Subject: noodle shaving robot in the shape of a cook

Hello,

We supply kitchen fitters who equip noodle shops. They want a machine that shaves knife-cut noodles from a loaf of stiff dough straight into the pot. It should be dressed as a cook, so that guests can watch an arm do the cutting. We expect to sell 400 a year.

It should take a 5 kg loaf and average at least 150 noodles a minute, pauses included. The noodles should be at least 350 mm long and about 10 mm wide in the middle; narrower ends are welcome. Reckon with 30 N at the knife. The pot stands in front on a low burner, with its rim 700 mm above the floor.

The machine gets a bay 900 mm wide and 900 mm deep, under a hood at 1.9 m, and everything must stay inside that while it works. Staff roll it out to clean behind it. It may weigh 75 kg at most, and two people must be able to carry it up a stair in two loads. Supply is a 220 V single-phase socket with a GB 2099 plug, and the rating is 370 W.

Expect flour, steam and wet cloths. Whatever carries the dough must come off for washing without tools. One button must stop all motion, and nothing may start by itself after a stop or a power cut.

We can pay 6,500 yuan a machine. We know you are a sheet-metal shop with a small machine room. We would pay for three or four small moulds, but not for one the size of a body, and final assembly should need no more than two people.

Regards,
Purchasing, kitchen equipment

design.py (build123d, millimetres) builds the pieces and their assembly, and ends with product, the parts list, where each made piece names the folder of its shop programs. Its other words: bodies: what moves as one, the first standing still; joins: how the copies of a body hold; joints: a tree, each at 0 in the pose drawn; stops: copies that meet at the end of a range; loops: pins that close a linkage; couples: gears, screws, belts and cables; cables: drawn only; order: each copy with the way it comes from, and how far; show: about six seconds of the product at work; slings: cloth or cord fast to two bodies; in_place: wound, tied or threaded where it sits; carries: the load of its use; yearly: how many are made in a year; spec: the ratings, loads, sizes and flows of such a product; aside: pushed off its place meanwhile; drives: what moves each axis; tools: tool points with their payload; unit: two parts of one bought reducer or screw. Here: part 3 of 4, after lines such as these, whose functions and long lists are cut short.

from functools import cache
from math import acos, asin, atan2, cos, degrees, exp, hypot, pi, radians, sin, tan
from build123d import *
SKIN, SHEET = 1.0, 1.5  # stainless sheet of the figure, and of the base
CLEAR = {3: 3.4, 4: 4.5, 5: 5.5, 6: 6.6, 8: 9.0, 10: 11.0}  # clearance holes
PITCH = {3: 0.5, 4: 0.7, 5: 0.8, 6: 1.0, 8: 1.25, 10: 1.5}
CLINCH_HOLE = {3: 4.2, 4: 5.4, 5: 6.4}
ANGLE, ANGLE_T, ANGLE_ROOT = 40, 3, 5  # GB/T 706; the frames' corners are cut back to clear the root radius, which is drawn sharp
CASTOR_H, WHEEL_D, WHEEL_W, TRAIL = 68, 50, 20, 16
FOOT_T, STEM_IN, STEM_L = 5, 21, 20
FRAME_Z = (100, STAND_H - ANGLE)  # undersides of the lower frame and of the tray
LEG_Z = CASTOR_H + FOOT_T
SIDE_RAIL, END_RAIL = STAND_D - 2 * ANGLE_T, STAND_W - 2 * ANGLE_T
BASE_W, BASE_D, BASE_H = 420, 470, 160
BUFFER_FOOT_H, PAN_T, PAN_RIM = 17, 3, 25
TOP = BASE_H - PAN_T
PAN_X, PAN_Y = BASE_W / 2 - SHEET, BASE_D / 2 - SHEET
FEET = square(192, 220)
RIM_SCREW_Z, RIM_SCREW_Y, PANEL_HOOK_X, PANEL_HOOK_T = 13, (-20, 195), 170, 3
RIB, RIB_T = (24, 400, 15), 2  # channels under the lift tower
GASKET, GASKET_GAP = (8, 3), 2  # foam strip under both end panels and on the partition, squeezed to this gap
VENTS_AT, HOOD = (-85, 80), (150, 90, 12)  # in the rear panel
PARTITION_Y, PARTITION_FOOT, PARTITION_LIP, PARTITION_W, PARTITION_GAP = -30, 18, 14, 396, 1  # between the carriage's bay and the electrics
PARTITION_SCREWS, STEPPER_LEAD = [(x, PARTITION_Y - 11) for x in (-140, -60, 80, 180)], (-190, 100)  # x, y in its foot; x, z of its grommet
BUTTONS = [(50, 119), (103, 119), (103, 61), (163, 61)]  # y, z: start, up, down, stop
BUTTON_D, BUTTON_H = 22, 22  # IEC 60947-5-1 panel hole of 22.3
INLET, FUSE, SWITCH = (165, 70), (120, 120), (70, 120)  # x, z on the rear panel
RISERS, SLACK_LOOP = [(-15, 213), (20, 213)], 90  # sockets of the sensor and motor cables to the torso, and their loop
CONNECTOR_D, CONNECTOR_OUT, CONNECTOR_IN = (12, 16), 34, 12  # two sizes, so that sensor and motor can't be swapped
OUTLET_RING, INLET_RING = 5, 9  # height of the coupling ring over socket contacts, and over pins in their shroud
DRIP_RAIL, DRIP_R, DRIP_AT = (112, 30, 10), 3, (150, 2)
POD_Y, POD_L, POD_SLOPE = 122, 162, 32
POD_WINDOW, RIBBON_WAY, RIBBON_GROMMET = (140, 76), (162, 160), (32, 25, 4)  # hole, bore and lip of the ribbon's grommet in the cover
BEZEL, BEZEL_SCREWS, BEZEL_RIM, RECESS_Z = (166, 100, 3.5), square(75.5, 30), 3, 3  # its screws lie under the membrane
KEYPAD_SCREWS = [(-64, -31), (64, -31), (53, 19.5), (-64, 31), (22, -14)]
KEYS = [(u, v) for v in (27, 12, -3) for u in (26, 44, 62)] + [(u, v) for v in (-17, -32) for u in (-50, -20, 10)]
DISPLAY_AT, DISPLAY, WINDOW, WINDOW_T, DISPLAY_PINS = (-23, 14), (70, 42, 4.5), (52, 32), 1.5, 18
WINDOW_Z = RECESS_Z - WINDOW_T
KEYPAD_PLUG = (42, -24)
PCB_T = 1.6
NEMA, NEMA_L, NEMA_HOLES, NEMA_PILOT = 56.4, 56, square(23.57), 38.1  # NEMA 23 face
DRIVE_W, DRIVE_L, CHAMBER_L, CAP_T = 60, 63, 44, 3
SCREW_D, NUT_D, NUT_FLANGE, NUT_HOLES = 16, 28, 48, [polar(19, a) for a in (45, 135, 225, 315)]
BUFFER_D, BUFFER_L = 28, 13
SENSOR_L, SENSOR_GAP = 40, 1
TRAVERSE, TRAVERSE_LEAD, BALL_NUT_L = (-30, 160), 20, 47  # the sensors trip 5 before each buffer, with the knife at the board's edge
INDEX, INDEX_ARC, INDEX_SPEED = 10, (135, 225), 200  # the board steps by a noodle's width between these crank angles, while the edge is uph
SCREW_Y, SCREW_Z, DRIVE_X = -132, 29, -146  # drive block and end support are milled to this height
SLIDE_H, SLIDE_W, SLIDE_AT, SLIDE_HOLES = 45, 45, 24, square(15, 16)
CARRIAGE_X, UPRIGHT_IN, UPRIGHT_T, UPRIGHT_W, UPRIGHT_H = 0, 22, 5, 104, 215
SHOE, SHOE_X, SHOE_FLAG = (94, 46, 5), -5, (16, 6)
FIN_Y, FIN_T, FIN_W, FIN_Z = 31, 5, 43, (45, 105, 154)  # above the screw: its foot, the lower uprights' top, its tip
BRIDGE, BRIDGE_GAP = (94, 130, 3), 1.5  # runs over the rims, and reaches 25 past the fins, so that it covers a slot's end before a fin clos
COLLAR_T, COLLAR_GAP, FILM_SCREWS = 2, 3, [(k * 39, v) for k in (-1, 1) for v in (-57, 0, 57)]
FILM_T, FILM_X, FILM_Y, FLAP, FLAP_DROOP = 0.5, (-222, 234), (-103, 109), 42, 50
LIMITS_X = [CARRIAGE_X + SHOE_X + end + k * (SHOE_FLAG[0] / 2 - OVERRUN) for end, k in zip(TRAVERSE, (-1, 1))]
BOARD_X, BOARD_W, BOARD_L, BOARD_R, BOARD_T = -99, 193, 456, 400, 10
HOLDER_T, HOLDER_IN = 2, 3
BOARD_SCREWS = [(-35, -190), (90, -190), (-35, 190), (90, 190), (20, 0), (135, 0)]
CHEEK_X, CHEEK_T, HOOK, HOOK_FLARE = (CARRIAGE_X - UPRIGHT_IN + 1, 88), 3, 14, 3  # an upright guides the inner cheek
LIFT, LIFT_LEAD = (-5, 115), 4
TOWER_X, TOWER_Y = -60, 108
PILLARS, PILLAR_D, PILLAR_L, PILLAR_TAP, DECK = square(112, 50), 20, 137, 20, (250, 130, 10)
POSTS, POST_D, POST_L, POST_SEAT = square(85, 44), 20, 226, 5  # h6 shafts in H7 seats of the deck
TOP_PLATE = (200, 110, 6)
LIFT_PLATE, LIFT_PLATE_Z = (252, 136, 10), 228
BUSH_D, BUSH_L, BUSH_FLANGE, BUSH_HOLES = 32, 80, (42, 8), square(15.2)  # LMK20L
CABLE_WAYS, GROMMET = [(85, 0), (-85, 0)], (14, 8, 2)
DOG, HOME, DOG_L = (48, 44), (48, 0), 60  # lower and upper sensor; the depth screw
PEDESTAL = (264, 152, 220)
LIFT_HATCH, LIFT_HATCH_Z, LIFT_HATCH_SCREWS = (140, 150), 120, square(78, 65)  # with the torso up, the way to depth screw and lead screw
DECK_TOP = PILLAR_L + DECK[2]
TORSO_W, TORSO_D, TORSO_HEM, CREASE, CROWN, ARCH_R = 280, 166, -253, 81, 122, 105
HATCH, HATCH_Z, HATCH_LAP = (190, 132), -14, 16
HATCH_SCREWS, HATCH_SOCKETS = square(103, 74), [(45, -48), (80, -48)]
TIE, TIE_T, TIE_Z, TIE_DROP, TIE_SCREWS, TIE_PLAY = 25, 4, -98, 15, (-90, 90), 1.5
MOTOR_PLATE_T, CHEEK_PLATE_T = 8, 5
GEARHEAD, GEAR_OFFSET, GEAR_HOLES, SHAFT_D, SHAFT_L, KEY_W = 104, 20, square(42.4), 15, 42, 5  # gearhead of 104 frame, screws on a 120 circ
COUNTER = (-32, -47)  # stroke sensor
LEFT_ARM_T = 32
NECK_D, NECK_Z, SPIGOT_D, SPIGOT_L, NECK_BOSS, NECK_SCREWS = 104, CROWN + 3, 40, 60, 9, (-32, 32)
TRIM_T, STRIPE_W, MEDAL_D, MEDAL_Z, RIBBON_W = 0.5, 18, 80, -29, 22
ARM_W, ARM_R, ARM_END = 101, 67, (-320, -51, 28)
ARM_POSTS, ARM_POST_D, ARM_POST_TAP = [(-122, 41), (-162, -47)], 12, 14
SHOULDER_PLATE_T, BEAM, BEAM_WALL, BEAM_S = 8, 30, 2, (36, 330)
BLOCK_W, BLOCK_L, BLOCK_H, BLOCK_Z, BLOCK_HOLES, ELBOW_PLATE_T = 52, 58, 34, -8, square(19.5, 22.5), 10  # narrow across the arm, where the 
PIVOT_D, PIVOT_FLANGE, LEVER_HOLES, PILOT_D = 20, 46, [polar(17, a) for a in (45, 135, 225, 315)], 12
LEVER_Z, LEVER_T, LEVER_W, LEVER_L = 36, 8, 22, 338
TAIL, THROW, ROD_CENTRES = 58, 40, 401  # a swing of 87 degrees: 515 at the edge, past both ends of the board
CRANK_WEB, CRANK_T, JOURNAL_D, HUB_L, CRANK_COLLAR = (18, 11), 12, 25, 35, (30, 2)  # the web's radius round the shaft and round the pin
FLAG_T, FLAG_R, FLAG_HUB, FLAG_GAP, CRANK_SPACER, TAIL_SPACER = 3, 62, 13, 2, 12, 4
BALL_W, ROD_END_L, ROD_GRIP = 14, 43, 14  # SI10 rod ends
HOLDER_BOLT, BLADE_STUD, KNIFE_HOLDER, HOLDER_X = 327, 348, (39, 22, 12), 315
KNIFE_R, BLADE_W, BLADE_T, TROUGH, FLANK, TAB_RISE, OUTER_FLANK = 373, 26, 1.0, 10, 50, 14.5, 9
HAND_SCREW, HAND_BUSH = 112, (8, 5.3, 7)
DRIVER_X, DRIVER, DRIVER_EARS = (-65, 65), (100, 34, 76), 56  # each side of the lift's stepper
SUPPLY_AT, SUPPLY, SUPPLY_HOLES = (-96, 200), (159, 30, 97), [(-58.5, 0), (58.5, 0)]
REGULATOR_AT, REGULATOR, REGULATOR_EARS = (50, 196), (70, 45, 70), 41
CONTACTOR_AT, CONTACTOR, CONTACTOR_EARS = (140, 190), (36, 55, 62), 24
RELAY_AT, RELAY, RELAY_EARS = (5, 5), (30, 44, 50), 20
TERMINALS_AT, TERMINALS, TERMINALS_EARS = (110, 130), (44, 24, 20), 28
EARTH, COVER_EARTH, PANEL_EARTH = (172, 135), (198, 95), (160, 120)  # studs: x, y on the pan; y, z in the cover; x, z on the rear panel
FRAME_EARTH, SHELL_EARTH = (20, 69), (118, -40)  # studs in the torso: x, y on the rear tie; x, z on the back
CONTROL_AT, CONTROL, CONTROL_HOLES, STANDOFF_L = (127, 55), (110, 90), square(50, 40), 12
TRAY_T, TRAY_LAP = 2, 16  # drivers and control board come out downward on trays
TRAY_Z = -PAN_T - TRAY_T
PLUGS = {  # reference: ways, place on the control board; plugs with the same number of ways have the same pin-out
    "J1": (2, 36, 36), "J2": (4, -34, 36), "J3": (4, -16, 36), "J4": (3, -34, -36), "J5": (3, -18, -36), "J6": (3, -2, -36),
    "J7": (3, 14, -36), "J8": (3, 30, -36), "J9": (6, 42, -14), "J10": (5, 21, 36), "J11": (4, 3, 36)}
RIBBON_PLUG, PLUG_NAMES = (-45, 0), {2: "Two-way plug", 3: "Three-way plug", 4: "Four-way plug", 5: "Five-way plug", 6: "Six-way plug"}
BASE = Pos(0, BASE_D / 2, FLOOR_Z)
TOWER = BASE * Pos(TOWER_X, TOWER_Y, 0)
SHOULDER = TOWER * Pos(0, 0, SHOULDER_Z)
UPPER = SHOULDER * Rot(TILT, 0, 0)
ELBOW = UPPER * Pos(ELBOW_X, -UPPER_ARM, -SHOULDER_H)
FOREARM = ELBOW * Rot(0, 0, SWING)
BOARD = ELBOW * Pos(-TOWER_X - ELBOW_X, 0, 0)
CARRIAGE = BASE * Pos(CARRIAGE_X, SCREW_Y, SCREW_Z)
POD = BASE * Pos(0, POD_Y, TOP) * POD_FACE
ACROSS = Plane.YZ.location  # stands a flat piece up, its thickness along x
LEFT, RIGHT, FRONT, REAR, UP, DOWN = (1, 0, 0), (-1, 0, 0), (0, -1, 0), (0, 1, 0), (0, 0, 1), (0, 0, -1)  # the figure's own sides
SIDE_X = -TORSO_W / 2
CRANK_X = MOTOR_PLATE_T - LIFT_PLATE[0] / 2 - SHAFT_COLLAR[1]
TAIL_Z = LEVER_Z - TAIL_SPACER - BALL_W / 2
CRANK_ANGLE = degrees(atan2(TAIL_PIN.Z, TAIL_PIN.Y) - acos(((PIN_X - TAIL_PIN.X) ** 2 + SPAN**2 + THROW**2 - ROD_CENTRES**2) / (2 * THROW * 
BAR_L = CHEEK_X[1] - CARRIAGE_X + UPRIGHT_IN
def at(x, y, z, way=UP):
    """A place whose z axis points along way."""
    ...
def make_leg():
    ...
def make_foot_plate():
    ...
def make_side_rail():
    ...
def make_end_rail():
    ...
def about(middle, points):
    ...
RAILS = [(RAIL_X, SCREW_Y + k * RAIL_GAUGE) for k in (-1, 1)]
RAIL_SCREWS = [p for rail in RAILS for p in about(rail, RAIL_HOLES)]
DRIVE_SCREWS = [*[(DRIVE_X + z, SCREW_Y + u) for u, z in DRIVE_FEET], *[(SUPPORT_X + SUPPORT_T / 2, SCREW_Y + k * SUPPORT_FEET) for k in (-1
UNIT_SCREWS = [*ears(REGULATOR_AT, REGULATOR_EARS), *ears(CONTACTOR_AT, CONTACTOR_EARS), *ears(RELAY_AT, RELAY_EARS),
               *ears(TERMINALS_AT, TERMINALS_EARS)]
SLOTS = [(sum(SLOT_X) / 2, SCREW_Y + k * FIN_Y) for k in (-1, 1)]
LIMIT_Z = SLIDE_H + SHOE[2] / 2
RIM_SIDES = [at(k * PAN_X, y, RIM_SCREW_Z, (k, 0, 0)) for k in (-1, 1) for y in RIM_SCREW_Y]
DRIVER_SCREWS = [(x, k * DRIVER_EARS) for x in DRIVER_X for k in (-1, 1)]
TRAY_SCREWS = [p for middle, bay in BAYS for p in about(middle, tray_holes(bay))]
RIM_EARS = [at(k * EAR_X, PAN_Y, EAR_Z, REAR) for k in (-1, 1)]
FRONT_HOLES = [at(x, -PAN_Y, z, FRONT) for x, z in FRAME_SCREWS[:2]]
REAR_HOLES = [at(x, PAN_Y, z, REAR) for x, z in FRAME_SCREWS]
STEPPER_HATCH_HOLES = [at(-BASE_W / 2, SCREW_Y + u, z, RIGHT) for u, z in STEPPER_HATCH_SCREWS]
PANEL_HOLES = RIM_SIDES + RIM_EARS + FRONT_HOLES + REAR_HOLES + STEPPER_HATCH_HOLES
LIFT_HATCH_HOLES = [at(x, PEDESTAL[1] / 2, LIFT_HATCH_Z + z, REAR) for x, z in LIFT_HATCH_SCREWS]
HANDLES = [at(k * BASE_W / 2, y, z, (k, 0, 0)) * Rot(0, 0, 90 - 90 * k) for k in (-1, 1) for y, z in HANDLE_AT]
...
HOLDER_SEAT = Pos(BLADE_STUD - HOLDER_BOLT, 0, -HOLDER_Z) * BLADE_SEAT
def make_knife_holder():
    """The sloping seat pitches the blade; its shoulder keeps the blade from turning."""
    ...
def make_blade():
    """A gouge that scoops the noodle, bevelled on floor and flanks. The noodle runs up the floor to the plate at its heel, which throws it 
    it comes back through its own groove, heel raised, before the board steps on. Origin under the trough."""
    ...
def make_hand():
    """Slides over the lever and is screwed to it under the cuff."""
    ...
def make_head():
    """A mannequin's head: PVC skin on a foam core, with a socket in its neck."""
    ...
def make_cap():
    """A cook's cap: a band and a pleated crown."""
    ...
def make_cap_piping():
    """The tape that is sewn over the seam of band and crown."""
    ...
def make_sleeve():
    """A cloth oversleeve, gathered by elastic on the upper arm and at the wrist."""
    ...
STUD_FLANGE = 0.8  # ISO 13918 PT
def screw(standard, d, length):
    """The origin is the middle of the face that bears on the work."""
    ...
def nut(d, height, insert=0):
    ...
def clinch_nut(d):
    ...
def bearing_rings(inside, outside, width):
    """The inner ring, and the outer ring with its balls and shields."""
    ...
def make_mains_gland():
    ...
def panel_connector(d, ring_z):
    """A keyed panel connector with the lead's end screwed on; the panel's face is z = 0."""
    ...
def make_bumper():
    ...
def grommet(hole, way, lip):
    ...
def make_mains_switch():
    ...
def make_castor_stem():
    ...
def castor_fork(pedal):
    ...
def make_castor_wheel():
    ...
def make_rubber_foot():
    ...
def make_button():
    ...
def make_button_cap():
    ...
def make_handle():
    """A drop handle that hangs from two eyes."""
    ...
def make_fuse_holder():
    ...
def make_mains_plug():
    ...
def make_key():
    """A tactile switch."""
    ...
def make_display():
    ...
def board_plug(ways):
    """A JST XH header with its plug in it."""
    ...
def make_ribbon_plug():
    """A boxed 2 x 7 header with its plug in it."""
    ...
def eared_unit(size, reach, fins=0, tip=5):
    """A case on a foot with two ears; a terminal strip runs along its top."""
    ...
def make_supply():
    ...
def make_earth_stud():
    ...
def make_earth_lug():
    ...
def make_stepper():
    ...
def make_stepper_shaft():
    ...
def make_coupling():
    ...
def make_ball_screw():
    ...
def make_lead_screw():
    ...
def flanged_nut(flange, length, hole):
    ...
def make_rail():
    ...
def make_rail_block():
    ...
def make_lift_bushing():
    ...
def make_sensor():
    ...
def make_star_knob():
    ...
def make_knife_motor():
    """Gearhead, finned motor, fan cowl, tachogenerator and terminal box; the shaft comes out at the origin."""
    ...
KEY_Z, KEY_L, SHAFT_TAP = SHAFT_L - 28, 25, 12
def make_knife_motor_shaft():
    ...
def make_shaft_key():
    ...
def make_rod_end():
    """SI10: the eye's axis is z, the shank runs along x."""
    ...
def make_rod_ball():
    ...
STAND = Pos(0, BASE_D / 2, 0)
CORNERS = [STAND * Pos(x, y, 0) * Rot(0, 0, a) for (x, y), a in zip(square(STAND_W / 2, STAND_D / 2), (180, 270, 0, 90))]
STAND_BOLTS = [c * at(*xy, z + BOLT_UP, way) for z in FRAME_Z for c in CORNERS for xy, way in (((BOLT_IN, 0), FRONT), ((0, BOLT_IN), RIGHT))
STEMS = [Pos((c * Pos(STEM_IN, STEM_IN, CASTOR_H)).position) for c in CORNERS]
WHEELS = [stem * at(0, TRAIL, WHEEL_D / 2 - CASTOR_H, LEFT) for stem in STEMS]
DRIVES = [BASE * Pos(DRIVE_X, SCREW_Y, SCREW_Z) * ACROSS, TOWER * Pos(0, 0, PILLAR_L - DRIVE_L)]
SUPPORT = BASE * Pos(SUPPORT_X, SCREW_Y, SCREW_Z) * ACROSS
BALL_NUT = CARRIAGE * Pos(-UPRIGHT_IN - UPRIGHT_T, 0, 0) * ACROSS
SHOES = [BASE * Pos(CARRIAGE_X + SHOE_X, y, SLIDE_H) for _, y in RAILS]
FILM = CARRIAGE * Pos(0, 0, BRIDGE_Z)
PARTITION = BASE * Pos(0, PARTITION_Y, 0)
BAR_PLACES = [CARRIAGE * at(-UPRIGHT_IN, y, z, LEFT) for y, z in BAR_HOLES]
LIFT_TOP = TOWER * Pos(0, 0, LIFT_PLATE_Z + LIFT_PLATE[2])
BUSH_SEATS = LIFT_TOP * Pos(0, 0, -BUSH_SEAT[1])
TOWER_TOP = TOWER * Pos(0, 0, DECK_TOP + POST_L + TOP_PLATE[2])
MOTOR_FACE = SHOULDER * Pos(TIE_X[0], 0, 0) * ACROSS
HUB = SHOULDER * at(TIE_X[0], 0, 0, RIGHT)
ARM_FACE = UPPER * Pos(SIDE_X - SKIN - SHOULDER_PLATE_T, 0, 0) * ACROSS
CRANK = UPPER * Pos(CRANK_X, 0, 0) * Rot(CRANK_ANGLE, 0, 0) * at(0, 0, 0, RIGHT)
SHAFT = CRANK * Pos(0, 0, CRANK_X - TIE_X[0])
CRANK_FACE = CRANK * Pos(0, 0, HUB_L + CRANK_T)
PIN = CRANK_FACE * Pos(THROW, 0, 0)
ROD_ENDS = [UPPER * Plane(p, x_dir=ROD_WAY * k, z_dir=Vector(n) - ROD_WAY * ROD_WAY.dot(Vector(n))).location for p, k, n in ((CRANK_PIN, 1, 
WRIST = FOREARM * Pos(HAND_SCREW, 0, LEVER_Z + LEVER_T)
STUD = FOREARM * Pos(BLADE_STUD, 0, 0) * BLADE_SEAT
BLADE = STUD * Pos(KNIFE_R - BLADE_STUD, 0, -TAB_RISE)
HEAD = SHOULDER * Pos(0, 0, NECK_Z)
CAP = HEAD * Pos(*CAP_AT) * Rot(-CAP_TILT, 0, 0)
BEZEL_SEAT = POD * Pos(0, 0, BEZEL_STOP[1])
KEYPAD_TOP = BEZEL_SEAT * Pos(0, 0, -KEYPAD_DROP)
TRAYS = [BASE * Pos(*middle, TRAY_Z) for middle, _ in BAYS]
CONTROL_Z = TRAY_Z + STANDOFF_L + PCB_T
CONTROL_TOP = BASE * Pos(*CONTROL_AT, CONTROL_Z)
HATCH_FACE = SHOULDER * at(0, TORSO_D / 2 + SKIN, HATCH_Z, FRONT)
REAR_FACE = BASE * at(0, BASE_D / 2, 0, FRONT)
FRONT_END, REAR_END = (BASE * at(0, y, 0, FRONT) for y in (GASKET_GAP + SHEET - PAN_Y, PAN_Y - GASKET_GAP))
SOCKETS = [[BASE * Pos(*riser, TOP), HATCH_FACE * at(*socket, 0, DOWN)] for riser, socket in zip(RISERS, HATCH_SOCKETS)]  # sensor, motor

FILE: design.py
EARTHS = [  # floor pan, cover, rear panel, torso frame, torso shell
    BASE * Pos(*EARTH, 0), BASE * at(PAN_X, *COVER_EARTH, RIGHT), REAR_FACE * Pos(*PANEL_EARTH, SHEET) * Rot(0, 0, 90),
    SHOULDER * Pos(*FRAME_EARTH, TIE_Z) * Rot(0, 0, 180), SHOULDER * at(SHELL_EARTH[0], TORSO_D / 2 - SKIN, SHELL_EARTH[1], FRONT)]
DOG_Z, FLAG_Y = LIFT_PLATE_Z - 41, RAILS[1][1] + SHOE[1] / 2 + SHOE_FLAG[1]
SENSORS = [  # sensing face, and how far behind it the lock nut sits
    *[(BASE * at(x, FLAG_Y + SENSOR_GAP, LIMIT_Z, FRONT), PARTITION_Y + SHEET + 4 - FLAG_Y - SENSOR_GAP) for x in LIMITS_X],
    (TOWER * Pos(*DOG, z := DOG_Z + LIFT[0] - SENSOR_GAP), z - DECK_TOP),
    (LIFT_TOP * at(*HOME, z := LIFT[1] + SENSOR_GAP, DOWN), TOWER_TOP.position.Z - LIFT_TOP.position.Z - z + 4),
    (SHOULDER * at(x := CRANK_X - HUB_L - CRANK_T + FLAG_GAP, *COUNTER, RIGHT), SIDE_X - SKIN - SHOULDER_PLATE_T - x)]


def over(frame, points, z=0, way=UP):
    return [frame * at(x, y, z, way) for x, y in points]


def socket_backs(k):
    return [behind([place], t)[0] for place, t in zip(SOCKETS[k], (SHEET, SKIN))]


def behind(places, depth):
    """The same holes from their other side."""
    return [place * at(0, 0, -depth, DOWN) for place in places]


if __name__ == "__main__":
    leg, foot_plate, side_rail, end_rail = make_leg(), make_foot_plate(), make_side_rail(), make_end_rail()
    stem, fork, braked_fork, wheel, rubber_foot = make_castor_stem(), castor_fork(False), castor_fork(True), make_castor_wheel(), make_rubber_foot()
    handle, rib, panel_hook, earth_stud, earth_lug = make_handle(), make_pan_rib(), make_panel_hook(), make_earth_stud(), make_earth_lug()
    end_frame, pod_end, button, button_cap, key = make_end_frame(), make_pod_end(), make_button(), make_button_cap(), make_key()
    drive_block, stepper, stepper_shaft, coupling = make_drive_block(), make_stepper(), make_stepper_shaft(), make_coupling()
    rail, rail_block, shoe, fin, holder_bar = make_rail(), make_rail_block(), make_shoe(), make_fin(), make_holder_bar()
    pillar, post, bushing, tie = make_pillar(), make_post(), make_lift_bushing(), make_frame_tie()
    stripe, standoff, rod_end, rod_ball, sensor = make_trim_stripe(), make_arm_standoff(), make_rod_end(), make_rod_ball(), make_sensor()
    board_standoff, ribbon_plug, driver = ring(CLINCH_HOLE[3], 3, STANDOFF_L), make_ribbon_plug(), eared_unit(DRIVER, DRIVER_EARS, 11, 3)
    buffer, bumper, cable_grommet = ring(BUFFER_D, POST_D - 0.5, BUFFER_L), make_bumper(), grommet(*GROMMET)
    slot_rim, panel_gasket = make_slot_rim(), make_panel_gasket()
    b6000, b608, b6005, b6204 = bearing_rings(10, 26, 8), bearing_rings(8, 22, 7), bearing_rings(JOURNAL_D, 47, 12), bearing_rings(PIVOT_D, 47, 14)
    seats = [drive * Pos(0, 0, DRIVE_L - z) for drive in DRIVES for z in (16, 8)]
    pivots = [BLOCK_Z, BLOCK_Z + BLOCK_H - 14]
    assembly = Compound(children=[
        *[c * Pos(0, 0, LEG_Z) * leg for c in CORNERS],  # Leg
        *[c * Pos(0, 0, CASTOR_H) * foot_plate for c in CORNERS],  # Foot plate
        *[STAND * Rot(0, 0, a) * Pos(0, -END_RAIL / 2, z) * side_rail for z in FRAME_Z for a in (90, 270)],  # Side rail
        *[STAND * Rot(0, 0, a) * Pos(0, -SIDE_RAIL / 2, z) * end_rail for z in FRAME_Z for a in (0, 180)],  # End rail
        *[p * screw("ISO4017", 8, 12) for p in STAND_BOLTS],  # Stand bolt
        *[p * nut(8, 4) for p in behind(STAND_BOLTS, 2 * ANGLE_T)],  # Stand nut, thread lock
        *[p * stem for p in STEMS[:2]],  # Castor stem
        *[p * Rot(0, 0, 90) * fork for p in STEMS[:2]],  # Castor fork
        *[p * wheel for p in WHEELS[:2]],  # Castor wheel
        *[p * stem for p in STEMS[2:]],  # Braked castor stem
        *[p * Rot(0, 0, 90) * braked_fork for p in STEMS[2:]],  # Braked castor fork
        *[p * wheel for p in WHEELS[2:]],  # Braked castor wheel
        *[p * Pos(0, 0, FOOT_T) * nut(10, 8.4, 3) for p in STEMS],  # Castor nut
        BASE * make_floor_pan(),  # Floor pan-1
        *[BASE * Pos(TOWER_X + u, 0, -PAN_T) * rib for u, _ in PILLARS[:2]],  # Pan rib
        *[p * clinch_nut(4) for p in over(BASE, UNIT_SCREWS + PARTITION_SCREWS, -PAN_T, DOWN) + over(BASE, TRAY_SCREWS)],  # Pan nut
        *[p * clinch_nut(5) for p in over(BASE, RAIL_SCREWS, -PAN_T, DOWN)],  # Rail nut
        *[BASE * p * clinch_nut(5) for p in behind(RIM_SIDES + RIM_EARS, PAN_T)],  # Rim nut
        *[p * rubber_foot for p in over(BASE, FEET, -PAN_T)],  # Rubber foot
        *[p * nut(6, 5.2, 1.8) for p in over(BASE, FEET)],  # Foot nut
        BASE * make_base_cover(),  # Base cover-1
        *[p * end_frame for p in (FRONT_END, REAR_END)],  # End frame
        *[p * panel_gasket for p in (FRONT_END * Pos(0, 0, SHEET), REAR_END * Pos(0, 0, -GASKET[1]))],  # Panel gasket
        *[p * slot_rim for p in over(BASE, SLOTS, TOP)],  # Slot rim
        PARTITION * make_partition(),  # Partition-1
        PARTITION * Pos(0, PARTITION_LIP - GASKET[0] / 2 - 1, PARTITION_H) * make_partition_gasket(),  # Partition gasket-1
        *[p * screw("ISO7045", 4, 8) for p in over(BASE, PARTITION_SCREWS, SHEET)],  # Partition screw
        BASE * at(-BASE_W / 2 - SHEET, SCREW_Y, 0, LEFT) * make_stepper_hatch(),  # Stepper hatch-1
        BASE * at(0, -PAN_Y, 0, FRONT) * make_front_panel(),  # Front panel-1
        REAR_FACE * make_rear_panel(),  # Rear panel-1

        REAR_FACE * Pos(*VENTS_AT, -HOOD[2]) * make_vent_hood(),  # Vent hood-1
        *[BASE * Pos(k * PANEL_HOOK_X - PANEL_HOOK_T / 2, -PAN_Y, 0) * ACROSS * panel_hook for k in (-1, 1)],  # Panel hook
        *[BASE * p * Pos(0, 0, SHEET) * screw("ISO7045", 5, 8) for p in PANEL_HOLES],  # Panel screw
        *[BASE * p * clinch_nut(5) for p in behind(HANDLE_HOLES + STEPPER_HATCH_HOLES, SHEET)],  # Cover nut
        *[BASE * p * clinch_nut(5) for p in [hole * Pos(0, 0, -GASKET_GAP) for hole in FRONT_HOLES + REAR_HOLES]],  # Frame nut
        *[BASE * p * handle for p in HANDLES],  # Handle
        *[BASE * p * Pos(0, 0, 2) * screw("ISO7045", 5, 8) for p in HANDLE_HOLES],  # Handle screw
        *[BASE * p * button for p in BUTTON_HOLES[:3]],  # Button
        *[BASE * p * button_cap for p in BUTTON_HOLES[:3]],  # Button cap
        BASE * BUTTON_HOLES[3] * button,  # Stop button-1
        BASE * BUTTON_HOLES[3] * button_cap,  # Stop button cap-1
        *[BASE * p * nut(BUTTON_D, 4) for p in behind(BUTTON_HOLES, SHEET)],  # Button nut
        TOWER * Pos(0, 0, TOP) * make_pedestal_half(),  # Pedestal half-1
        TOWER * Pos(0, 0, TOP) * make_pedestal_back(),  # Pedestal back-1
        TOWER * at(0, PEDESTAL[1] / 2, TOP + LIFT_HATCH_Z, REAR) * make_pedestal_hatch(),  # Pedestal hatch-1
        *[TOWER * Pos(0, 0, TOP) * p * clinch_nut(4) for p in behind(LIFT_HATCH_HOLES, SKIN)],  # Pedestal nut
        *[TOWER * Pos(0, 0, TOP) * p * Pos(0, 0, SKIN) * screw("ISO7045", 4, 6) for p in LIFT_HATCH_HOLES],  # Pedestal screw, thread lock
        BASE * Pos(0, POD_Y, TOP) * make_pod(),  # Pod-1
        *[BASE * at(0, POD_Y + y, TOP, FRONT) * pod_end for y in (-POD_L / 2, POD_L / 2 + SHEET)],  # Pod end
        *[p * clinch_nut(3) for p in over(POD, BEZEL_SCREWS, -SHEET, DOWN)],  # Pod nut
        BASE * Pos(*DRIP_AT, TOP + DRIP_RAIL[2] / 2) * make_drip_rail(),  # Drip rail-1
        BASE * Pos(*RIBBON_WAY, TOP) * grommet(*RIBBON_GROMMET),  # Ribbon grommet-1
        POD * make_keypad_gasket(),  # Keypad gasket-1
        BEZEL_SEAT * make_keypad_bezel(),  # Keypad bezel-1
        BEZEL_SEAT * Pos(*DISPLAY_AT, WINDOW_Z) * make_display_window(),  # Display window-1
        *[p * screw("ISO10642", 3, 8) for p in over(BEZEL_SEAT, BEZEL_SCREWS, RECESS_Z)],  # Bezel screw
        BEZEL_SEAT * Pos(0, 0, RECESS_Z) * make_keypad_membrane(),  # Keypad membrane-1
        KEYPAD_TOP * Pos(0, 0, -PCB_T) * make_keypad_board(),  # Keypad board-1
        *[p * screw("TAPPING", 2.9, 9.5) for p in over(KEYPAD_TOP, KEYPAD_SCREWS, -PCB_T, DOWN)],  # Keypad screw
        *[p * key for p in over(KEYPAD_TOP, KEYS)],  # Key
        KEYPAD_TOP * Pos(*DISPLAY_AT, 0) * make_display(),  # Display-1
        KEYPAD_TOP * at(*KEYPAD_PLUG, -PCB_T, DOWN) * ribbon_plug,  # Ribbon plug-1
        CONTROL_TOP * Pos(*RIBBON_PLUG, 0) * Rot(0, 0, 90) * ribbon_plug,  # Ribbon plug-2
        CONTROL_TOP * Pos(0, 0, -PCB_T) * make_control_board(),  # Control board-1
        TRAYS[1] * make_control_tray(),  # Control tray-1
        *[p * board_standoff for p in over(TRAYS[1], CONTROL_HOLES)],  # Board standoff
        *[p * screw("ISO7045", 3, 6) for p in over(CONTROL_TOP, CONTROL_HOLES)],  # Board screw
        *[CONTROL_TOP * Pos(u, v, 0) * board_plug(n) for n, u, v in PLUGS.values() if n == 2],  # Two-way plug
        *[CONTROL_TOP * Pos(u, v, 0) * board_plug(n) for n, u, v in PLUGS.values() if n == 3],  # Three-way plug
        *[CONTROL_TOP * Pos(u, v, 0) * board_plug(n) for n, u, v in PLUGS.values() if n == 4],  # Four-way plug
        *[CONTROL_TOP * Pos(u, v, 0) * board_plug(n) for n, u, v in PLUGS.values() if n == 5],  # Five-way plug
        *[CONTROL_TOP * Pos(u, v, 0) * board_plug(n) for n, u, v in PLUGS.values() if n == 6],  # Six-way plug
        TRAYS[0] * make_driver_tray(),  # Driver tray-1
        *[p * clinch_nut(4) for p in over(TRAYS[0], DRIVER_SCREWS, 0, DOWN)],  # Driver nut
        *[TRAYS[0] * Pos(x, 0, TRAY_T) * Rot(0, 0, turn) * driver for x, turn in zip(DRIVER_X, (90, -90))],  # Stepper driver
        *[p * screw("ISO7045", 4, 8) for p in over(TRAYS[0], DRIVER_SCREWS, TRAY_T + 3)],  # Driver screw
        *[p * screw("ISO7045", 4, 8) for p in over(BASE, TRAY_SCREWS, TRAY_Z, DOWN)],  # Tray screw
        BASE * Pos(*REGULATOR_AT, 0) * eared_unit(REGULATOR, REGULATOR_EARS, 7),  # Speed controller-1
        BASE * Pos(*CONTACTOR_AT, 0) * eared_unit(CONTACTOR, CONTACTOR_EARS),  # Contactor-1
        BASE * Pos(*RELAY_AT, 0) * eared_unit(RELAY, RELAY_EARS),  # Latch relay-1
        BASE * Pos(*TERMINALS_AT, 0) * eared_unit(TERMINALS, TERMINALS_EARS),  # Terminal block-1
        *[p * screw("ISO7045", 4, 10) for p in over(BASE, UNIT_SCREWS, 3)],  # Unit screw
        BASE * Pos(*SUPPLY_AT, 0) * make_supply(),  # Power supply-1
        *[p * screw("ISO7045", 3, 6) for p in over(BASE, about(SUPPLY_AT, SUPPLY_HOLES), -PAN_T, DOWN)],  # Supply screw
        *[p * earth_stud for p in EARTHS],  # Earth stud
        *[p * Pos(0, 0, STUD_FLANGE) * earth_lug for p in EARTHS],  # Earth lug
        *[p * Pos(0, 0, STUD_FLANGE + 1) * nut(5, 4.7, 1.5) for p in EARTHS],  # Earth nut
        REAR_FACE * at(*INLET, 0, DOWN) * make_mains_gland(),  # Mains gland-1
        REAR_FACE * Pos(*INLET, SHEET) * nut(16, 4),  # Mains gland nut-1
        REAR_FACE * at(*FUSE, 0, DOWN) * make_fuse_holder(),  # Fuse holder-1
        REAR_FACE * Pos(*FUSE, SHEET) * nut(12, 4),  # Fuse nut-1
        REAR_FACE * at(*SWITCH, 0, DOWN) * make_mains_switch(),  # Mains switch-1
        Pos(INLET[0], BASE_D + 70, 0) * Rot(0, 0, 90) * make_mains_plug(),  # Mains plug-1
        SOCKETS[0][0] * panel_connector(CONNECTOR_D[0], OUTLET_RING),  # Sensor outlet-1
        SOCKETS[0][1] * panel_connector(CONNECTOR_D[0], INLET_RING),  # Sensor inlet-1
        SOCKETS[1][0] * panel_connector(CONNECTOR_D[1], OUTLET_RING),  # Motor outlet-1
        SOCKETS[1][1] * panel_connector(CONNECTOR_D[1], INLET_RING),  # Motor inlet-1
        *[p * nut(CONNECTOR_D[0], 4) for p in socket_backs(0)],  # Sensor connector nut
        *[p * nut(CONNECTOR_D[1], 4) for p in socket_backs(1)],  # Motor connector nut
        *[d * drive_block for d in DRIVES],  # Drive block
        *[d * stepper for d in DRIVES],  # Stepper motor
        *[d * stepper_shaft for d in DRIVES],  # Stepper shaft
        *[p * screw("ISO4762", 5, 16) for d in DRIVES for p in over(d, NEMA_HOLES, -5, DOWN)],  # Stepper screw
        *[d * Pos(0, 0, 7) * coupling for d in DRIVES],  # Coupling
        *[d * Pos(0, 0, DRIVE_L - 21) * nut(10, 5) for d in DRIVES],  # Spindle nut, thread lock
        *[p * b6000[0] for p in seats],  # Drive bearing inner
        *[p * b6000[1] for p in seats],  # Drive bearing outer
        DRIVES[0] * Pos(0, 0, DRIVE_L) * make_bearing_cap(),  # Bearing cap-1
        *[p * screw("ISO4762", 5, 12) for p in over(DRIVES[0], NEMA_HOLES, DRIVE_L + CAP_T)],  # Cap screw
        DRIVES[0] * make_ball_screw(),  # Ball screw-1
        BALL_NUT * flanged_nut(10, BALL_NUT_L, CLEAR[5]),  # Ball nut-1
        *[p * screw("ISO4762", 5, 16) for p in over(BALL_NUT, NUT_HOLES, -10, DOWN)],  # Ball nut screw
        SUPPORT * make_end_support(),  # End support-1
        SUPPORT * Pos(0, 0, 1) * b608[0],  # End bearing inner-1
        SUPPORT * Pos(0, 0, 1) * b608[1],  # End bearing outer-1
        *[p * screw("ISO4762", 5, 12) for p in over(BASE, DRIVE_SCREWS, -PAN_T, DOWN)],  # Drive screw
        DRIVES[0] * Pos(0, 0, DRIVE_L + CAP_T) * buffer,  # Buffer-1
        *[p * buffer for z in (DECK_TOP, DECK_TOP + POST_L - BUFFER_L) for p in over(TOWER, POSTS[::2], z)],  # Buffer
        *[p * bumper for p in over(SUPPORT, [(-23, 0), (23, 0)])],  # Bumper
        *[p * rail for p in over(BASE, RAILS)],  # Rail
        *[s * Pos(k * SLIDE_AT, 0, -SLIDE_H) * rail_block for s in SHOES for k in (-1, 1)],  # Rail block
        *[p * screw("ISO4762", 5, 12) for p in over(BASE, RAIL_SCREWS, 5)],  # Rail screw
        *[s * shoe for s in SHOES],  # Shoe
        *[p * screw("ISO4762", 5, 16) for s in SHOES for p in over(s, SHOE_HOLES, SHOE[2])],  # Shoe screw
        BALL_NUT * make_nut_upright(),  # Nut upright-1
        CARRIAGE * Pos(UPRIGHT_IN, 0, 0) * ACROSS * make_stop_upright(),  # Stop upright-1
        *[CARRIAGE * at(0, k * FIN_Y + FIN_T / 2, 0, FRONT) * fin for k in (-1, 1)],  # Fin
        BALL_NUT * make_screw_upright(),  # Screw upright-1
        CARRIAGE * Pos(UPRIGHT_IN, 0, 0) * ACROSS * make_bar_upright(),  # Bar upright-1
        CARRIAGE * make_saddle(),  # Saddle-1
        *[CARRIAGE * p * screw("ISO7380", 6, 8) for p in SADDLE_HOLES],  # Saddle screw, thread lock
        FILM * Pos(0, 0, -BRIDGE[2]) * make_bridge(),  # Bridge-1
        FILM * make_slot_film(),  # Slot film-1
        FILM * Pos(0, 0, FILM_T) * make_film_collar(),  # Film collar-1
        *[p * screw("ISO7045", 4, 6) for p in over(FILM, FILM_SCREWS, FILM_T + COLLAR_T)],  # Film screw, thread lock
        *[p * holder_bar for p in BAR_PLACES],  # Holder bar
        *[p * screw("ISO4762", 8, 20) for p in behind(BAR_PLACES, UPRIGHT_T)],  # Bar screw, thread lock
        BOARD * Pos(CHEEK_X[0], 0, 0) * ACROSS * make_inner_cheek(),  # Inner cheek-1
        BOARD * Pos(CHEEK_X[1], 0, 0) * ACROSS * make_outer_cheek(),  # Outer cheek-1
        BOARD * Pos(0, 0, -BOARD_T - HOLDER_T) * make_holder_plate(),  # Holder plate-1
        BOARD * make_dough_board(),  # Dough board-1
        *[p * screw("TAPPING", 3.5, 9.5) for p in over(BOARD, BOARD_SCREWS, -BOARD_T - HOLDER_T, DOWN)],  # Dough board screw
        BAR_PLACES[1] * Pos(0, 0, BAR_L + CHEEK_T) * make_star_knob(),  # Star knob-1
        *[p * sensor for p, _ in SENSORS],  # Proximity sensor
        *[p * Pos(0, 0, -back) * nut(8, 4) for p, back in [*SENSORS, *[(p, back - SHEET - 4) for p, back in SENSORS[:2]]]],  # Sensor nut
        *[p * pillar for p in over(TOWER, PILLARS)],  # Pillar
        *[p * screw("ISO4762", 8, 20) for p in over(TOWER, PILLARS, -PAN_T - RIB_T, DOWN)],  # Pillar screw
        TOWER * Pos(0, 0, PILLAR_L) * make_deck(),  # Deck-1
        *[p * screw("ISO4762", 8, 25) for p in over(TOWER, PILLARS, DECK_TOP)],  # Deck screw
        *[p * screw("ISO4762", 8, 20) for p in over(TOWER, POSTS, PILLAR_L, DOWN)],  # Post screw
        *[p * screw("ISO4762", 5, 20) for p in over(TOWER, NEMA_HOLES, DECK_TOP)],  # Lift drive screw
        *[p * post for p in over(TOWER, POSTS, DECK_TOP - POST_SEAT)],  # Post
        TOWER_TOP * Pos(0, 0, -TOP_PLATE[2]) * make_top_plate(),  # Top plate-1
        *[p * screw("ISO4762", 8, 20) for p in over(TOWER_TOP, POSTS)],  # Top plate screw
        TOWER_TOP * Pos(*CABLE_WAYS[0], 0) * cable_grommet,  # Grommet-1
        PARTITION * at(STEPPER_LEAD[0], 0, STEPPER_LEAD[1], FRONT) * cable_grommet,  # Grommet-2
        DRIVES[1] * make_lead_screw(),  # Lead screw-1
        TOWER * Pos(0, 0, LIFT_PLATE_Z) * flanged_nut(12, 23, 5),  # Lead nut-1
        *[p * screw("ISO4762", 5, 20) for p in over(LIFT_TOP, NUT_HOLES)],  # Lead nut screw
        TOWER * Pos(0, 0, LIFT_PLATE_Z) * make_lift_plate(),  # Lift plate-1
        *[p * bushing for p in over(BUSH_SEATS, POSTS)],  # Lift bushing
        *[p * screw("ISO4762", 5, 16) for q in POSTS for p in over(BUSH_SEATS, about(q, BUSH_HOLES), BUSH_FLANGE[1])],  # Bushing screw
        TOWER * at(*DOG, DOG_Z + 5.3, DOWN) * screw("ISO4017", 8, DOG_L),  # Depth screw-1
        TOWER * at(*DOG, LIFT_PLATE_Z, DOWN) * nut(8, 4),  # Depth screw nut-1
        MOTOR_FACE * Pos(0, 0, -MOTOR_PLATE_T) * make_motor_plate(),  # Motor plate-1
        SHOULDER * Pos(TIE_X[1], 0, 0) * ACROSS * make_frame_cheek(),  # Frame cheek-1
        *[SHOULDER * Pos(TIE_MID, y, TIE_Z) * Rot(*turn) * tie for y, turn in ((SKIN + TIE_PLAY - TORSO_D / 2, (0, 180, 0)), (TORSO_D / 2 - SKIN, (180, 0, 0)))],  # Frame tie
        HUB * make_shoulder_hub(),  # Shoulder hub-1
        MOTOR_FACE * Rot(0, 180, 0) * make_knife_motor(),  # Knife motor-1
        SHAFT * make_knife_motor_shaft(),  # Knife motor shaft-1
        *[p * screw("ISO4762", 8, 20) for p in over(MOTOR_FACE, GEAR_SCREWS, -MOTOR_PLATE_T, DOWN)],  # Motor screw, thread lock
        SHOULDER * make_torso_wrap(),  # Torso wrap-1
        SHOULDER * Pos(TORSO_W / 2 - SKIN, 0, 0) * ACROSS * make_torso_left_side(),  # Torso left side-1
        SHOULDER * Pos(SIDE_X, 0, 0) * make_torso_right_side(),  # Torso right side-1
        HATCH_FACE * make_torso_hatch(),  # Torso hatch-1
        *[SHOULDER * p * clinch_nut(4) for p in behind(HATCH_HOLES, SKIN) + behind(BACK_SCREWS[2:], 2 * SKIN)],  # Torso nut
        *[SHOULDER * p * screw("ISO7045", 4, 6) for p in BACK_SCREWS + [h * Pos(0, 0, SKIN) for h in HATCH_HOLES]],  # Torso screw, thread lock
        SHOULDER * Pos(TORSO_W / 2, 0, 0) * ACROSS * make_left_arm_rim(),  # Left arm rim-1
        SHOULDER * Pos(TORSO_W / 2 + LEFT_ARM_T - SKIN, 0, 0) * ACROSS * make_left_arm_face(),  # Left arm face-1
        *[SHOULDER * Pos(k * (TORSO_W - STRIPE_W) / 2, 0, 0) * stripe for k in (-1, 1)],  # Trim stripe
        SHOULDER * make_left_ribbon(),  # Left ribbon-1
        SHOULDER * make_right_ribbon(),  # Right ribbon-1
        SHOULDER * at(0, -TORSO_D / 2, MEDAL_Z, FRONT) * make_trim_medal(),  # Trim medal-1
        HEAD * make_neck_ring(),  # Neck ring-1
        *[SHOULDER * at(x, 0, CROWN - SKIN - 0.08, DOWN) * screw("TAPPING", 4.2, 9.5) for x in NECK_SCREWS],  # Neck screw
        HEAD * make_head(),  # Head-1
        CAP * make_cap(),  # Cap-1
        CAP * make_cap_piping(),  # Cap piping-1
        UPPER * Pos(SIDE_X - SKIN, 0, 0) * ACROSS * make_arm_inner_cover(),  # Arm inner cover-1
        UPPER * Pos(SIDE_X - ARM_W + SKIN, 0, 0) * ACROSS * make_arm_rim(),  # Arm rim-1
        UPPER * Pos(SIDE_X - ARM_W, 0, 0) * ACROSS * make_arm_outer_cover(),  # Arm outer cover-1
        ARM_FACE * make_shoulder_plate(),  # Shoulder plate-1
        *[p * screw("ISO4762", 6, 30) for p in over(ARM_FACE, ARM_BOLTS, 0, DOWN)],  # Shoulder screw, thread lock
        *[p * standoff for p in over(ARM_FACE, ARM_POSTS, -ARM_POST_L)],  # Arm standoff
        *[p * screw("ISO7380", 6, 20) for p in over(ARM_FACE, ARM_POSTS, SHOULDER_PLATE_T + SKIN)],  # Inner cover screw, thread lock
        *[p * screw("ISO7380", 6, 12) for p in over(ARM_FACE, ARM_POSTS, -ARM_POST_L - SKIN, DOWN)],  # Outer cover screw, thread lock
        ELBOW * at(BEAM_X, BEAM_S[0], BLOCK_Z + BEAM / 2, REAR) * make_arm_beam(),  # Arm beam-1
        ELBOW * Pos(0, 0, BLOCK_Z - ELBOW_PLATE_T) * make_elbow_plate(),  # Elbow plate-1
        ELBOW * Pos(0, 0, BLOCK_Z) * make_elbow_block(),  # Elbow block-1
        ELBOW * Pos(0, 0, PIVOT_SEAT) * make_elbow_cap(),  # Elbow cap-1
        *[p * screw("ISO4762", 5, 45) for p in over(ELBOW, BLOCK_HOLES, PIVOT_SEAT + CAP_T)],  # Elbow screw, thread lock
        *[ELBOW * Pos(0, 0, z) * b6204[0] for z in pivots],  # Elbow bearing inner
        *[ELBOW * Pos(0, 0, z) * b6204[1] for z in pivots],  # Elbow bearing outer
        ELBOW * Pos(0, 0, BLOCK_Z + 14) * make_inner_spacer(),  # Inner spacer-1
        ELBOW * Pos(0, 0, BLOCK_Z + 14) * make_outer_spacer(),  # Outer spacer-1
        FOREARM * make_pivot_shaft(),  # Pivot shaft-1
        ELBOW * Pos(0, 0, BLOCK_Z - 4) * make_pivot_washer(),  # Pivot washer-1
        ELBOW * at(0, 0, BLOCK_Z - 4, DOWN) * screw("ISO4762", 8, 20),  # Pivot screw, thread lock-1
        FOREARM * Pos(0, 0, LEVER_Z) * make_knife_lever(),  # Knife lever-1
        *[p * screw("ISO4762", 6, 14) for p in over(FOREARM, LEVER_HOLES, LEVER_Z + LEVER_T)],  # Lever screw, thread lock
        SHAFT * Pos(SHAFT_D / 2 - 0.5, 0, KEY_Z) * make_shaft_key(),  # Shaft key-1
        CRANK * make_crank(),  # Crank-1
        CRANK * Pos(0, 0, JOURNAL_Z[0]) * b6005[0],  # Crank bearing inner-1
        CRANK * Pos(0, 0, JOURNAL_Z[0]) * b6005[1],  # Crank bearing outer-1
        CRANK_FACE * Pos(0, 0, FLAG_T) * screw("ISO7380", 5, 20),  # Crank end screw, thread lock-1
        CRANK_FACE * make_crank_flag(),  # Crank flag-1
        PIN * Pos(0, 0, FLAG_T) * make_crank_spacer(),  # Crank spacer-1
        PIN * Pos(0, 0, FLAG_T + CRANK_SPACER + BALL_W) * screw("ISO4762", 10, 40),  # Crank pin, thread lock-1
        PIN * Pos(0, 0, FLAG_T + CRANK_SPACER + BALL_W / 2) * rod_ball,  # Rod ball-1
        FOREARM * Pos(-TAIL, 0, TAIL_Z) * rod_ball,  # Rod ball-2
        *[p * rod_end for p in ROD_ENDS],  # Rod end
        *[p * at(ROD_END_L, 0, 0, LEFT) * nut(10, 5) for p in ROD_ENDS],  # Rod nut
        ROD_ENDS[0] * at(ROD_END_L - ROD_GRIP, 0, 0, LEFT) * make_link_rod(),  # Link rod-1
        FOREARM * Pos(-TAIL, 0, LEVER_Z - TAIL_SPACER) * make_tail_spacer(),  # Tail spacer-1
        FOREARM * Pos(-TAIL, 0, LEVER_Z + LEVER_T) * screw("ISO7380", 10, 40),  # Tail pin-1
        FOREARM * at(-TAIL, 0, TAIL_Z - BALL_W / 2, DOWN) * nut(10, 8.4, 3),  # Tail nut-1
        FOREARM * make_hand(),  # Hand-1
        WRIST * ring(*HAND_BUSH),  # Hand bush-1
        WRIST * Pos(0, 0, HAND_BUSH[2]) * ring(10, 5.3, 1),  # Hand washer-1
        WRIST * Pos(0, 0, HAND_BUSH[2] + 1) * screw("ISO4762", 5, 16),  # Hand screw, thread lock-1
        ELBOW * make_sleeve(),  # Sleeve-1
        FOREARM * Pos(HOLDER_BOLT, 0, HOLDER_Z) * make_knife_holder(),  # Knife holder-1
        FOREARM * Pos(HOLDER_BOLT, 0, LEVER_Z + LEVER_T) * screw("ISO4017", 8, 20),  # Holder bolt, thread lock-1
        BLADE * make_blade(),  # Blade-1
        STUD * Pos(0, 0, 9.5) * screw("ROD", 6, 16),  # Blade stud, thread lock-1

        STUD * Pos(0, 0, BLADE_T) * nut(6, 5.2, 1.8),  # Blade nut-1
    ])


# ---------------------------------------------------------------- the product


def copies(name, first, last=None):
    """copies("Leg", 4) are all four; copies("Leg", 2, 3) the second and third."""
    return [f"{name}-{k}" for k in (range(first, last + 1) if last else range(1, first + 1))]


def ones(*names):
    return [f"{name}-1" for name in names]


def spot(frame, x=0, y=0, z=0):
    return [round(v, 3) for v in (frame * Pos(x, y, z)).position]


def heading(frame, way=UP):
    return [round(v, 6) for v in (frame * Pos(way)).position - frame.position]


def made(material, finish, *names, **words):
    return {name: {"folder": name.lower().replace(" ", "_"), "material": material, "finish": finish, **words} for name in names}


def bought(what, *names, **words):
    return {name: {"bought": what, **words} for name in names}


def unit(what, name, finish, material, grams, *threads):
    return {name: {"bought": what, "finish": finish, "material": material, "grams": grams, **({"threads": list(threads)} if threads else {})}}


def thread(male, d, z0, z1, x=0, y=0, pitch=None):
    return {"male": male, "d": d, "pitch": pitch or PITCH[d], "from": [x, y, z0], "to": [x, y, z1]}


def put(names, way=UP, travel=60):
    return {"put": [names] if isinstance(names, str) else names, "from": list(way), "travel": travel}


def group(name, first, *steps):
    return {"group": name, "steps": [{"put": [first] if isinstance(first, str) else first}, *steps]}


def each(name, places, first=1, travel=30):
    """One step for each way that these copies go in along their own axis."""
    ways = {}
    for k, place in enumerate(places, first):
        ways.setdefault(tuple(heading(place)), []).append(f"{name}-{k}")
    return [put(names, way, travel) for way, names in ways.items()]


def run(body, frame, d, *corners):
    """Points of a cable along straight runs, bent at a little over three diameters."""
    p = [(frame * Pos(c)).position for c in corners]
    marks = [(p[0], p[1] - p[0])]
    for a, b, c in zip(p, p[1:], p[2:]):
        back = 3.3 * d * tan(radians((b - a).get_angle(c - b)) / 2)
        marks += [(b - (b - a).normalized() * back, b - a), (b + (c - b).normalized() * back, c - b)]
    return [[body, [round(v, 2) for v in point], [round(v, 4) for v in way.normalized()]] for point, way in [*marks, (p[-1], p[-1] - p[-2])]]


def cable(d, colour, *corners):
    return {"d": d, "finish": f"{colour} rubber", "through": run("base", BASE, d, *corners)}


def plug(reference, z=CONTROL_Z + 10):
    return CONTROL_AT[0] + PLUGS[reference][1], CONTROL_AT[1] + PLUGS[reference][2], z


def on_driver(k, y, z):
    """Down from the height z to a terminal of the driver k."""
    return [(TOWER_X + DRIVER_X[k], y, height) for height in (z, DRIVER[2] - PAN_T)]


def lug(k, frame, beyond=0):
    """The mouth of the earth lug k."""
    return tuple(spot(frame.inverse() * EARTHS[k], -16 - beyond, 0, STUD_FLANGE + 2.5))


def sensor_tail(k, frame):
    return tuple(spot(frame.inverse() * SENSORS[k][0], z=-SENSOR_L))


def to_torso(d, loop_d, colour, k, below, inside):
    """Three cables: up to the outlet k in the cover, a plugged loop behind the torso that opens as it lifts, and on from the inlet in the hatch."""
    (x, y), (u, z), back = RISERS[k], about((0, HATCH_Z), HATCH_SOCKETS)[k], TORSO_D / 2 + SKIN
    high, v = TOP + CONNECTOR_OUT + 16 * (k + 1), back + CONNECTOR_OUT + 15 * (k + 1)
    ways = [run("base", BASE, d, *below, (x, y, TOP - CONNECTOR_IN)),
            run("base", BASE, loop_d, (x, y, TOP + CONNECTOR_OUT), (x, y, high), (x - SLACK_LOOP, y + 8 * k, high + 20))
            + run("torso", SHOULDER, loop_d, (u - SLACK_LOOP, v, z - 20 + 12 * k), (u, v, z), (u, back + CONNECTOR_OUT, z)),
            run("torso", SHOULDER, d, (u, back - CONNECTOR_IN, z), *inside)]
    return [{"d": size, "finish": f"{colour} rubber", "through": way} for size, way in zip((d, loop_d, d), ways)]


def on_relay(x, y, z):
    """Down from the height z to a terminal of the latch relay."""
    return [(RELAY_AT[0] + x, RELAY_AT[1] + y, height) for height in (z, RELAY[2])]


def on_button(k, y=0, z=0):
    """A terminal on the side of the button k."""
    return BASE_W / 2 - 30, BUTTONS[k][0] + y, BUTTONS[k][1] + z


def ribbon_edge(side):
    x, y = CONTROL_AT[0] + RIBBON_PLUG[0], CONTROL_AT[1] + side
    return {"d": 1, "finish": "grey rubber", "through": [
        *run("base", BASE, 4, (x, y, CONTROL_Z + 15), (x, y, 125), *[(RIBBON_WAY[0], RIBBON_WAY[1] + side, z) for z in (138, TOP)]),
        ["base", spot(KEYPAD_TOP, KEYPAD_PLUG[0] + side, KEYPAD_PLUG[1], -PCB_T - 15), PANEL]]}


STAINLESS, MILD, ALUMINIUM = "stainless steel 304", "mild steel S235", "aluminium 6061-T6"
BRUSHED, BLACK, ZINC = "stainless steel", "black paint", "zinc steel"
A2 = {"finish": BRUSHED, "material": STAINLESS}  # fasteners near the dough
HARD_CLINCH = {"finish": BRUSHED, "material": "hardened stainless steel A286"}  # type SP, made to clinch in 304 sheet
NORMAL, UPHILL = heading(BOARD), heading(BOARD, REAR)
UNDER, PANEL = heading(BOARD, DOWN), heading(POD)
CASTOR, BRAKED, STEPPER = "swivel castor 50 mm, stem M10", "swivel castor 50 mm with total brake, stem M10", "stepper motor NEMA 23, 1.2 N m, 24 V 2.8 A"
GEARMOTOR = "induction gear motor 220 V 250 W, 1400 rpm, 7.5:1, 104 frame, shaft tapped M5, with tachogenerator and a normally closed thermal contact on leads of its own"
MOTOR_CONNECTOR = "keyed circular connector M16, 3 power ways 630 V 10 A, 4 signal ways and leading earth, sealed"
BALL_SCREW, LEAD_SCREW, GUIDE = "ball screw SFS1620, 16 x lead 20, with nut, ends machined", "lead screw Tr16x4 with bronze nut, end machined", "linear guide SBR16 x 300 with two blocks"
GREEN_BUTTON, RED_BUTTON, ROD_END = "push button 22 mm, green, two normally open contacts, 24 V 3 A", "stop button 22 mm, red, latching, normally closed, 24 V 3 A", "rod end SI10 T/K"
PLUG_COPIES = [*[copy for n, name in PLUG_NAMES.items() for copy in copies(name, sum(ways == n for ways, _, _ in PLUGS.values()))], "Ribbon plug-2"]
UNIT_NUTS = len(UNIT_SCREWS + PARTITION_SCREWS)
PAN_NUTS = UNIT_NUTS + len(TRAY_SCREWS)
KEYPAD_PARTS = [*copies("Key", len(KEYS)), "Display-1"]


def spindle(k, name):
    return [f"{name}-1", *[f"{part}-{k}" for part in ("Stepper shaft", "Coupling", "Spindle nut, thread lock")], *copies("Drive bearing inner", 2 * k - 1, 2 * k)]


def bearing(name, k):
    return [f"{name} inner-{k}", f"{name} outer-{k}"]


def castor(k, part):
    return f"Castor {part}-{k}" if k < 3 else f"Braked castor {part}-{k - 2}"


def brake(k, *parts):
    return {"holds_by": [castor(k, part) for part in parts]} if k > 2 else {}


def earth_steps(k):
    return [put(f"Earth {part}-{k}", heading(EARTHS[k - 1]), 15) for part in ("lug", "nut")]


def motor_end(k, way):
    """Lock nut, coupling and stepper of the drive k."""
    return [put(f"Spindle nut, thread lock-{k}", way), put(f"Coupling-{k}", way), put([f"Stepper motor-{k}", f"Stepper shaft-{k}"], way), put(copies("Stepper screw", 4 * k - 3, 4 * k), way)]


def socket_steps(k, way, nut_way):
    names, end = ("Sensor", "Motor"), ("outlet", "inlet")[k - 1]
    return [put([f"{name} {end}-1" for name in names], way), put([f"{name} connector nut-{k}" for name in names], nut_way)]


def stand_bolts(skip):
    places = STAND_BOLTS[skip:skip + 8]
    return [*each("Stand bolt", places, skip + 1), *each("Stand nut, thread lock", behind(places, 0), skip + 1, 60)]


def sensor_steps(k, nut_way):
    return [put(f"Proximity sensor-{k}", nut_way), put(f"Sensor nut-{k}", nut_way)]


CRANK_SPEED, PARKED = 1120, round((INDEX_ARC[1] - CRANK_ANGLE) % 360)


def noodle(k, x):
    """The turn k: cut and return while the board stands, then its step to x while the edge is above the loaf."""
    arc = INDEX_ARC[1] - INDEX_ARC[0]
    return [{"move": {"crank": PARKED + 360 * k - arc}, "seconds": round((360 - arc) / CRANK_SPEED, 3), "steady": True},
            {"move": {"crank": PARKED + 360 * k, "traverse": x}, "seconds": round(arc / CRANK_SPEED, 3), "steady": True}]


product = {
    "name": "Chef-figure noodle shaving robot",
    "yearly": 400,
    "pieces": {
        **made(MILD, BLACK, "Leg", "Foot plate", "Side rail", "End rail"),
        **made(MILD, ZINC, "Floor pan", "Pan rib", "Driver tray", "Control tray", "Bearing cap", "Elbow cap", "Crank flag"),
        **made(MILD, "grey paint", "Motor plate", "Frame cheek", "Frame tie", "Shoulder plate", "Arm beam", "Elbow plate"),
        **made(MILD, "grey paint", "Lift plate", threads=[thread(False, 8, 0, LIFT_PLATE[2], *DOG)]),
        **made(STAINLESS, BRUSHED, "Base cover", "Front panel", "Rear panel", "Panel hook", "Pedestal half", "Pod", "Pod end", "Drip rail", "Nut upright", "Bar upright", "Shoe", "Bridge",
               "Holder bar", "Holder plate", "Inner cheek", "Outer cheek", "Torso wrap", "Torso left side", "Torso right side", "Torso hatch", "Left arm rim", "Left arm face",
               "Arm inner cover", "Arm outer cover", "Arm rim", "Knife lever", "Link rod",
               "End frame", "Slot rim", "Stepper hatch", "Vent hood", "Pedestal back", "Pedestal hatch", "Stop upright", "Fin", "Screw upright", "Saddle", "Film collar"),
        **made(STAINLESS, BRUSHED, "Knife holder", threads=[{"male": False, "d": 6, "pitch": PITCH[6], "from": spot(HOLDER_SEAT), "to": spot(HOLDER_SEAT, z=-7)}]),
        **made("aluminium 5052-H32", "aluminium", "Partition"),
        **made(ALUMINIUM, "aluminium", "Drive block", "End support", "Deck", "Top plate", "Elbow block", "Arm standoff", "Shoulder hub", "Pillar"),
        **made("free-cutting steel 11SMnPb30", ZINC, "Inner spacer", "Outer spacer", "Pivot washer", "Crank spacer", "Tail spacer"),
        **made("steel C45", "blackened steel", "Crank", "Pivot shaft"),
        **made("hardened shaft steel", "chrome", "Post"),
        **made("stainless steel 420", BRUSHED, "Blade"),
        **made("HDPE", "#e0d6b8 plastic", "Dough board"),
        **made("foam", "#e9dfc4 plastic", "Hand"),
        **made("ABS", "black plastic", "Neck ring"),
        **made("ABS", "#6f6f70 plastic", "Keypad bezel"),
        **made("PET", "#6f6f70 plastic", "Keypad membrane", flexible=True),
        **made("foam", "black rubber", "Keypad gasket"),
        **made("acrylic", "clear", "Display window"),
        **made("PET", "#b9b6b8 plastic", "Slot film", flexible=True),
        **made("PET", "#d3141e plastic", "Trim stripe", "Trim medal"),
        **made("PET", "#1347b8 plastic", "Left ribbon", "Right ribbon"),
        **made("FR4", "green", "Control board", "Keypad board"),
        **bought("ISO4017 M8x20", "Holder bolt, thread lock", **A2), **bought("ROD M6x16", "Blade stud, thread lock", **A2), **bought("ISO7040 M6", "Blade nut", **A2),
        **bought("ISO4017 M8x12", "Stand bolt", finish=ZINC), **bought("ISO4017 M8x60", "Depth screw"), **bought("ISO4035 M8", "Stand nut, thread lock", "Depth screw nut"),
        **bought("ISO4035 M10x1", "Spindle nut, thread lock"), **bought("ISO4035 M10", "Rod nut"), **bought("ISO4035 M8x1", "Sensor nut"),
        **bought("ISO7040 M10", "Tail nut", "Castor nut"), **bought("ISO7040 M6", "Foot nut"), **bought("ISO7040 M5", "Earth nut"),
        **bought("ISO7380 M6x8", "Saddle screw, thread lock", **A2), **bought("ISO7045 M4x6", "Film screw, thread lock", **A2), **bought("ISO7089 M5", "Hand washer", **A2),
        **bought("ISO7045 M5x8", "Panel screw", "Handle screw", **A2), **bought("ISO7045 M4x10", "Unit screw"), **bought("ISO7045 M4x8", "Driver screw", "Tray screw", "Partition screw"),
        **bought("ISO7045 M4x6", "Torso screw, thread lock", "Pedestal screw, thread lock"), **bought("ISO7045 M3x6", "Board screw", "Supply screw"), **bought("ISO10642 M3x8", "Bezel screw"),
        **bought("ISO4762 M5x12", "Cap screw", "Drive screw", "Rail screw"), **bought("ISO4762 M5x20", "Lift drive screw", "Lead nut screw"), **bought("ISO4762 M5x45", "Elbow screw, thread lock"),
        **bought("ISO4762 M5x16", "Stepper screw", "Ball nut screw", "Shoe screw", "Bushing screw"), **bought("ISO4762 M5x16", "Hand screw, thread lock", **A2),
        **bought("ISO4762 M6x14", "Lever screw, thread lock"), **bought("ISO4762 M8x20", "Bar screw, thread lock", **A2),
        **bought("ISO4762 M8x20", "Pillar screw", "Post screw", "Top plate screw", "Motor screw, thread lock", "Pivot screw, thread lock"), **bought("ISO4762 M8x25", "Deck screw"),
        **bought("ISO4762 M6x30", "Shoulder screw, thread lock"), **bought("ISO4762 M10x40", "Crank pin, thread lock"),
        **bought("ISO7380 M10x40", "Tail pin"), **bought("ISO7380 M5x20", "Crank end screw, thread lock"),
        **bought("ISO7380 M6x20", "Inner cover screw, thread lock", finish=ZINC), **bought("ISO7380 M6x12", "Outer cover screw, thread lock", finish=ZINC),
        **bought("TAPPING 2.9x9.5", "Keypad screw"), **bought("TAPPING 3.5x9.5", "Dough board screw", **A2), **bought("TAPPING 4.2x9.5", "Neck screw"),
        **bought("CLINCH M5", "Rail nut", "Rim nut"), **bought("CLINCH M4", "Pan nut", "Driver nut"),
        **bought("CLINCH M5", "Cover nut", "Frame nut", **HARD_CLINCH), **bought("CLINCH M4", "Torso nut", "Pedestal nut", **HARD_CLINCH), **bought("CLINCH M3", "Pod nut", **HARD_CLINCH),
        **bought("STANDOFF M3x12", "Board standoff"), **bought("FOOT 10x3", "Bumper"),
        **bought("BEARING 6000", "Drive bearing inner", "Drive bearing outer"), **bought("BEARING 608", "End bearing inner", "End bearing outer"),
        **bought("BEARING 6204", "Elbow bearing inner", "Elbow bearing outer"), **bought("BEARING 6005", "Crank bearing inner", "Crank bearing outer"),
        **bought("SWITCH rocker", "Mains switch"),
        **unit("cable gland M16 for 4 to 8 mm", "Mains gland", "black plastic", "PA6", 8, thread(True, 16, 0, -8, pitch=1.5)),
        **unit("keyed circular connector M12, 3 ways, 24 V 1 A, sealed: female panel outlet, with the lead's male plug", "Sensor outlet", "chrome", "brass", 16, thread(True, 12, 0, -8, pitch=1)),
        **unit("keyed circular connector M12, 3 ways, 24 V 1 A, sealed: male panel inlet, with the lead's female coupler", "Sensor inlet", "chrome", "brass", 16, thread(True, 12, 0, -8, pitch=1)),
        **unit(f"{MOTOR_CONNECTOR}: finger-safe female panel outlet, with the lead's male plug", "Motor outlet", "chrome", "brass", 35, thread(True, 16, 0, -8, pitch=1)),
        **unit(f"{MOTOR_CONNECTOR}: male panel inlet, with the lead's finger-safe female coupler", "Motor inlet", "chrome", "brass", 35, thread(True, 16, 0, -8, pitch=1)),
        **unit("gland lock nut M16x1.5", "Mains gland nut", "black plastic", "PA6", 2, thread(False, 16, 0, 4, pitch=1.5)),
        **unit("panel nut M12x1, brass", "Sensor connector nut", "chrome", "brass", 4, thread(False, 12, 0, 4, pitch=1)),
        **unit("panel nut M16x1, brass", "Motor connector nut", "chrome", "brass", 7, thread(False, 16, 0, 4, pitch=1)),
        **unit("panel nut M12x1", "Fuse nut", "black plastic", "PA6", 1, thread(False, 12, 0, 4, pitch=1)),
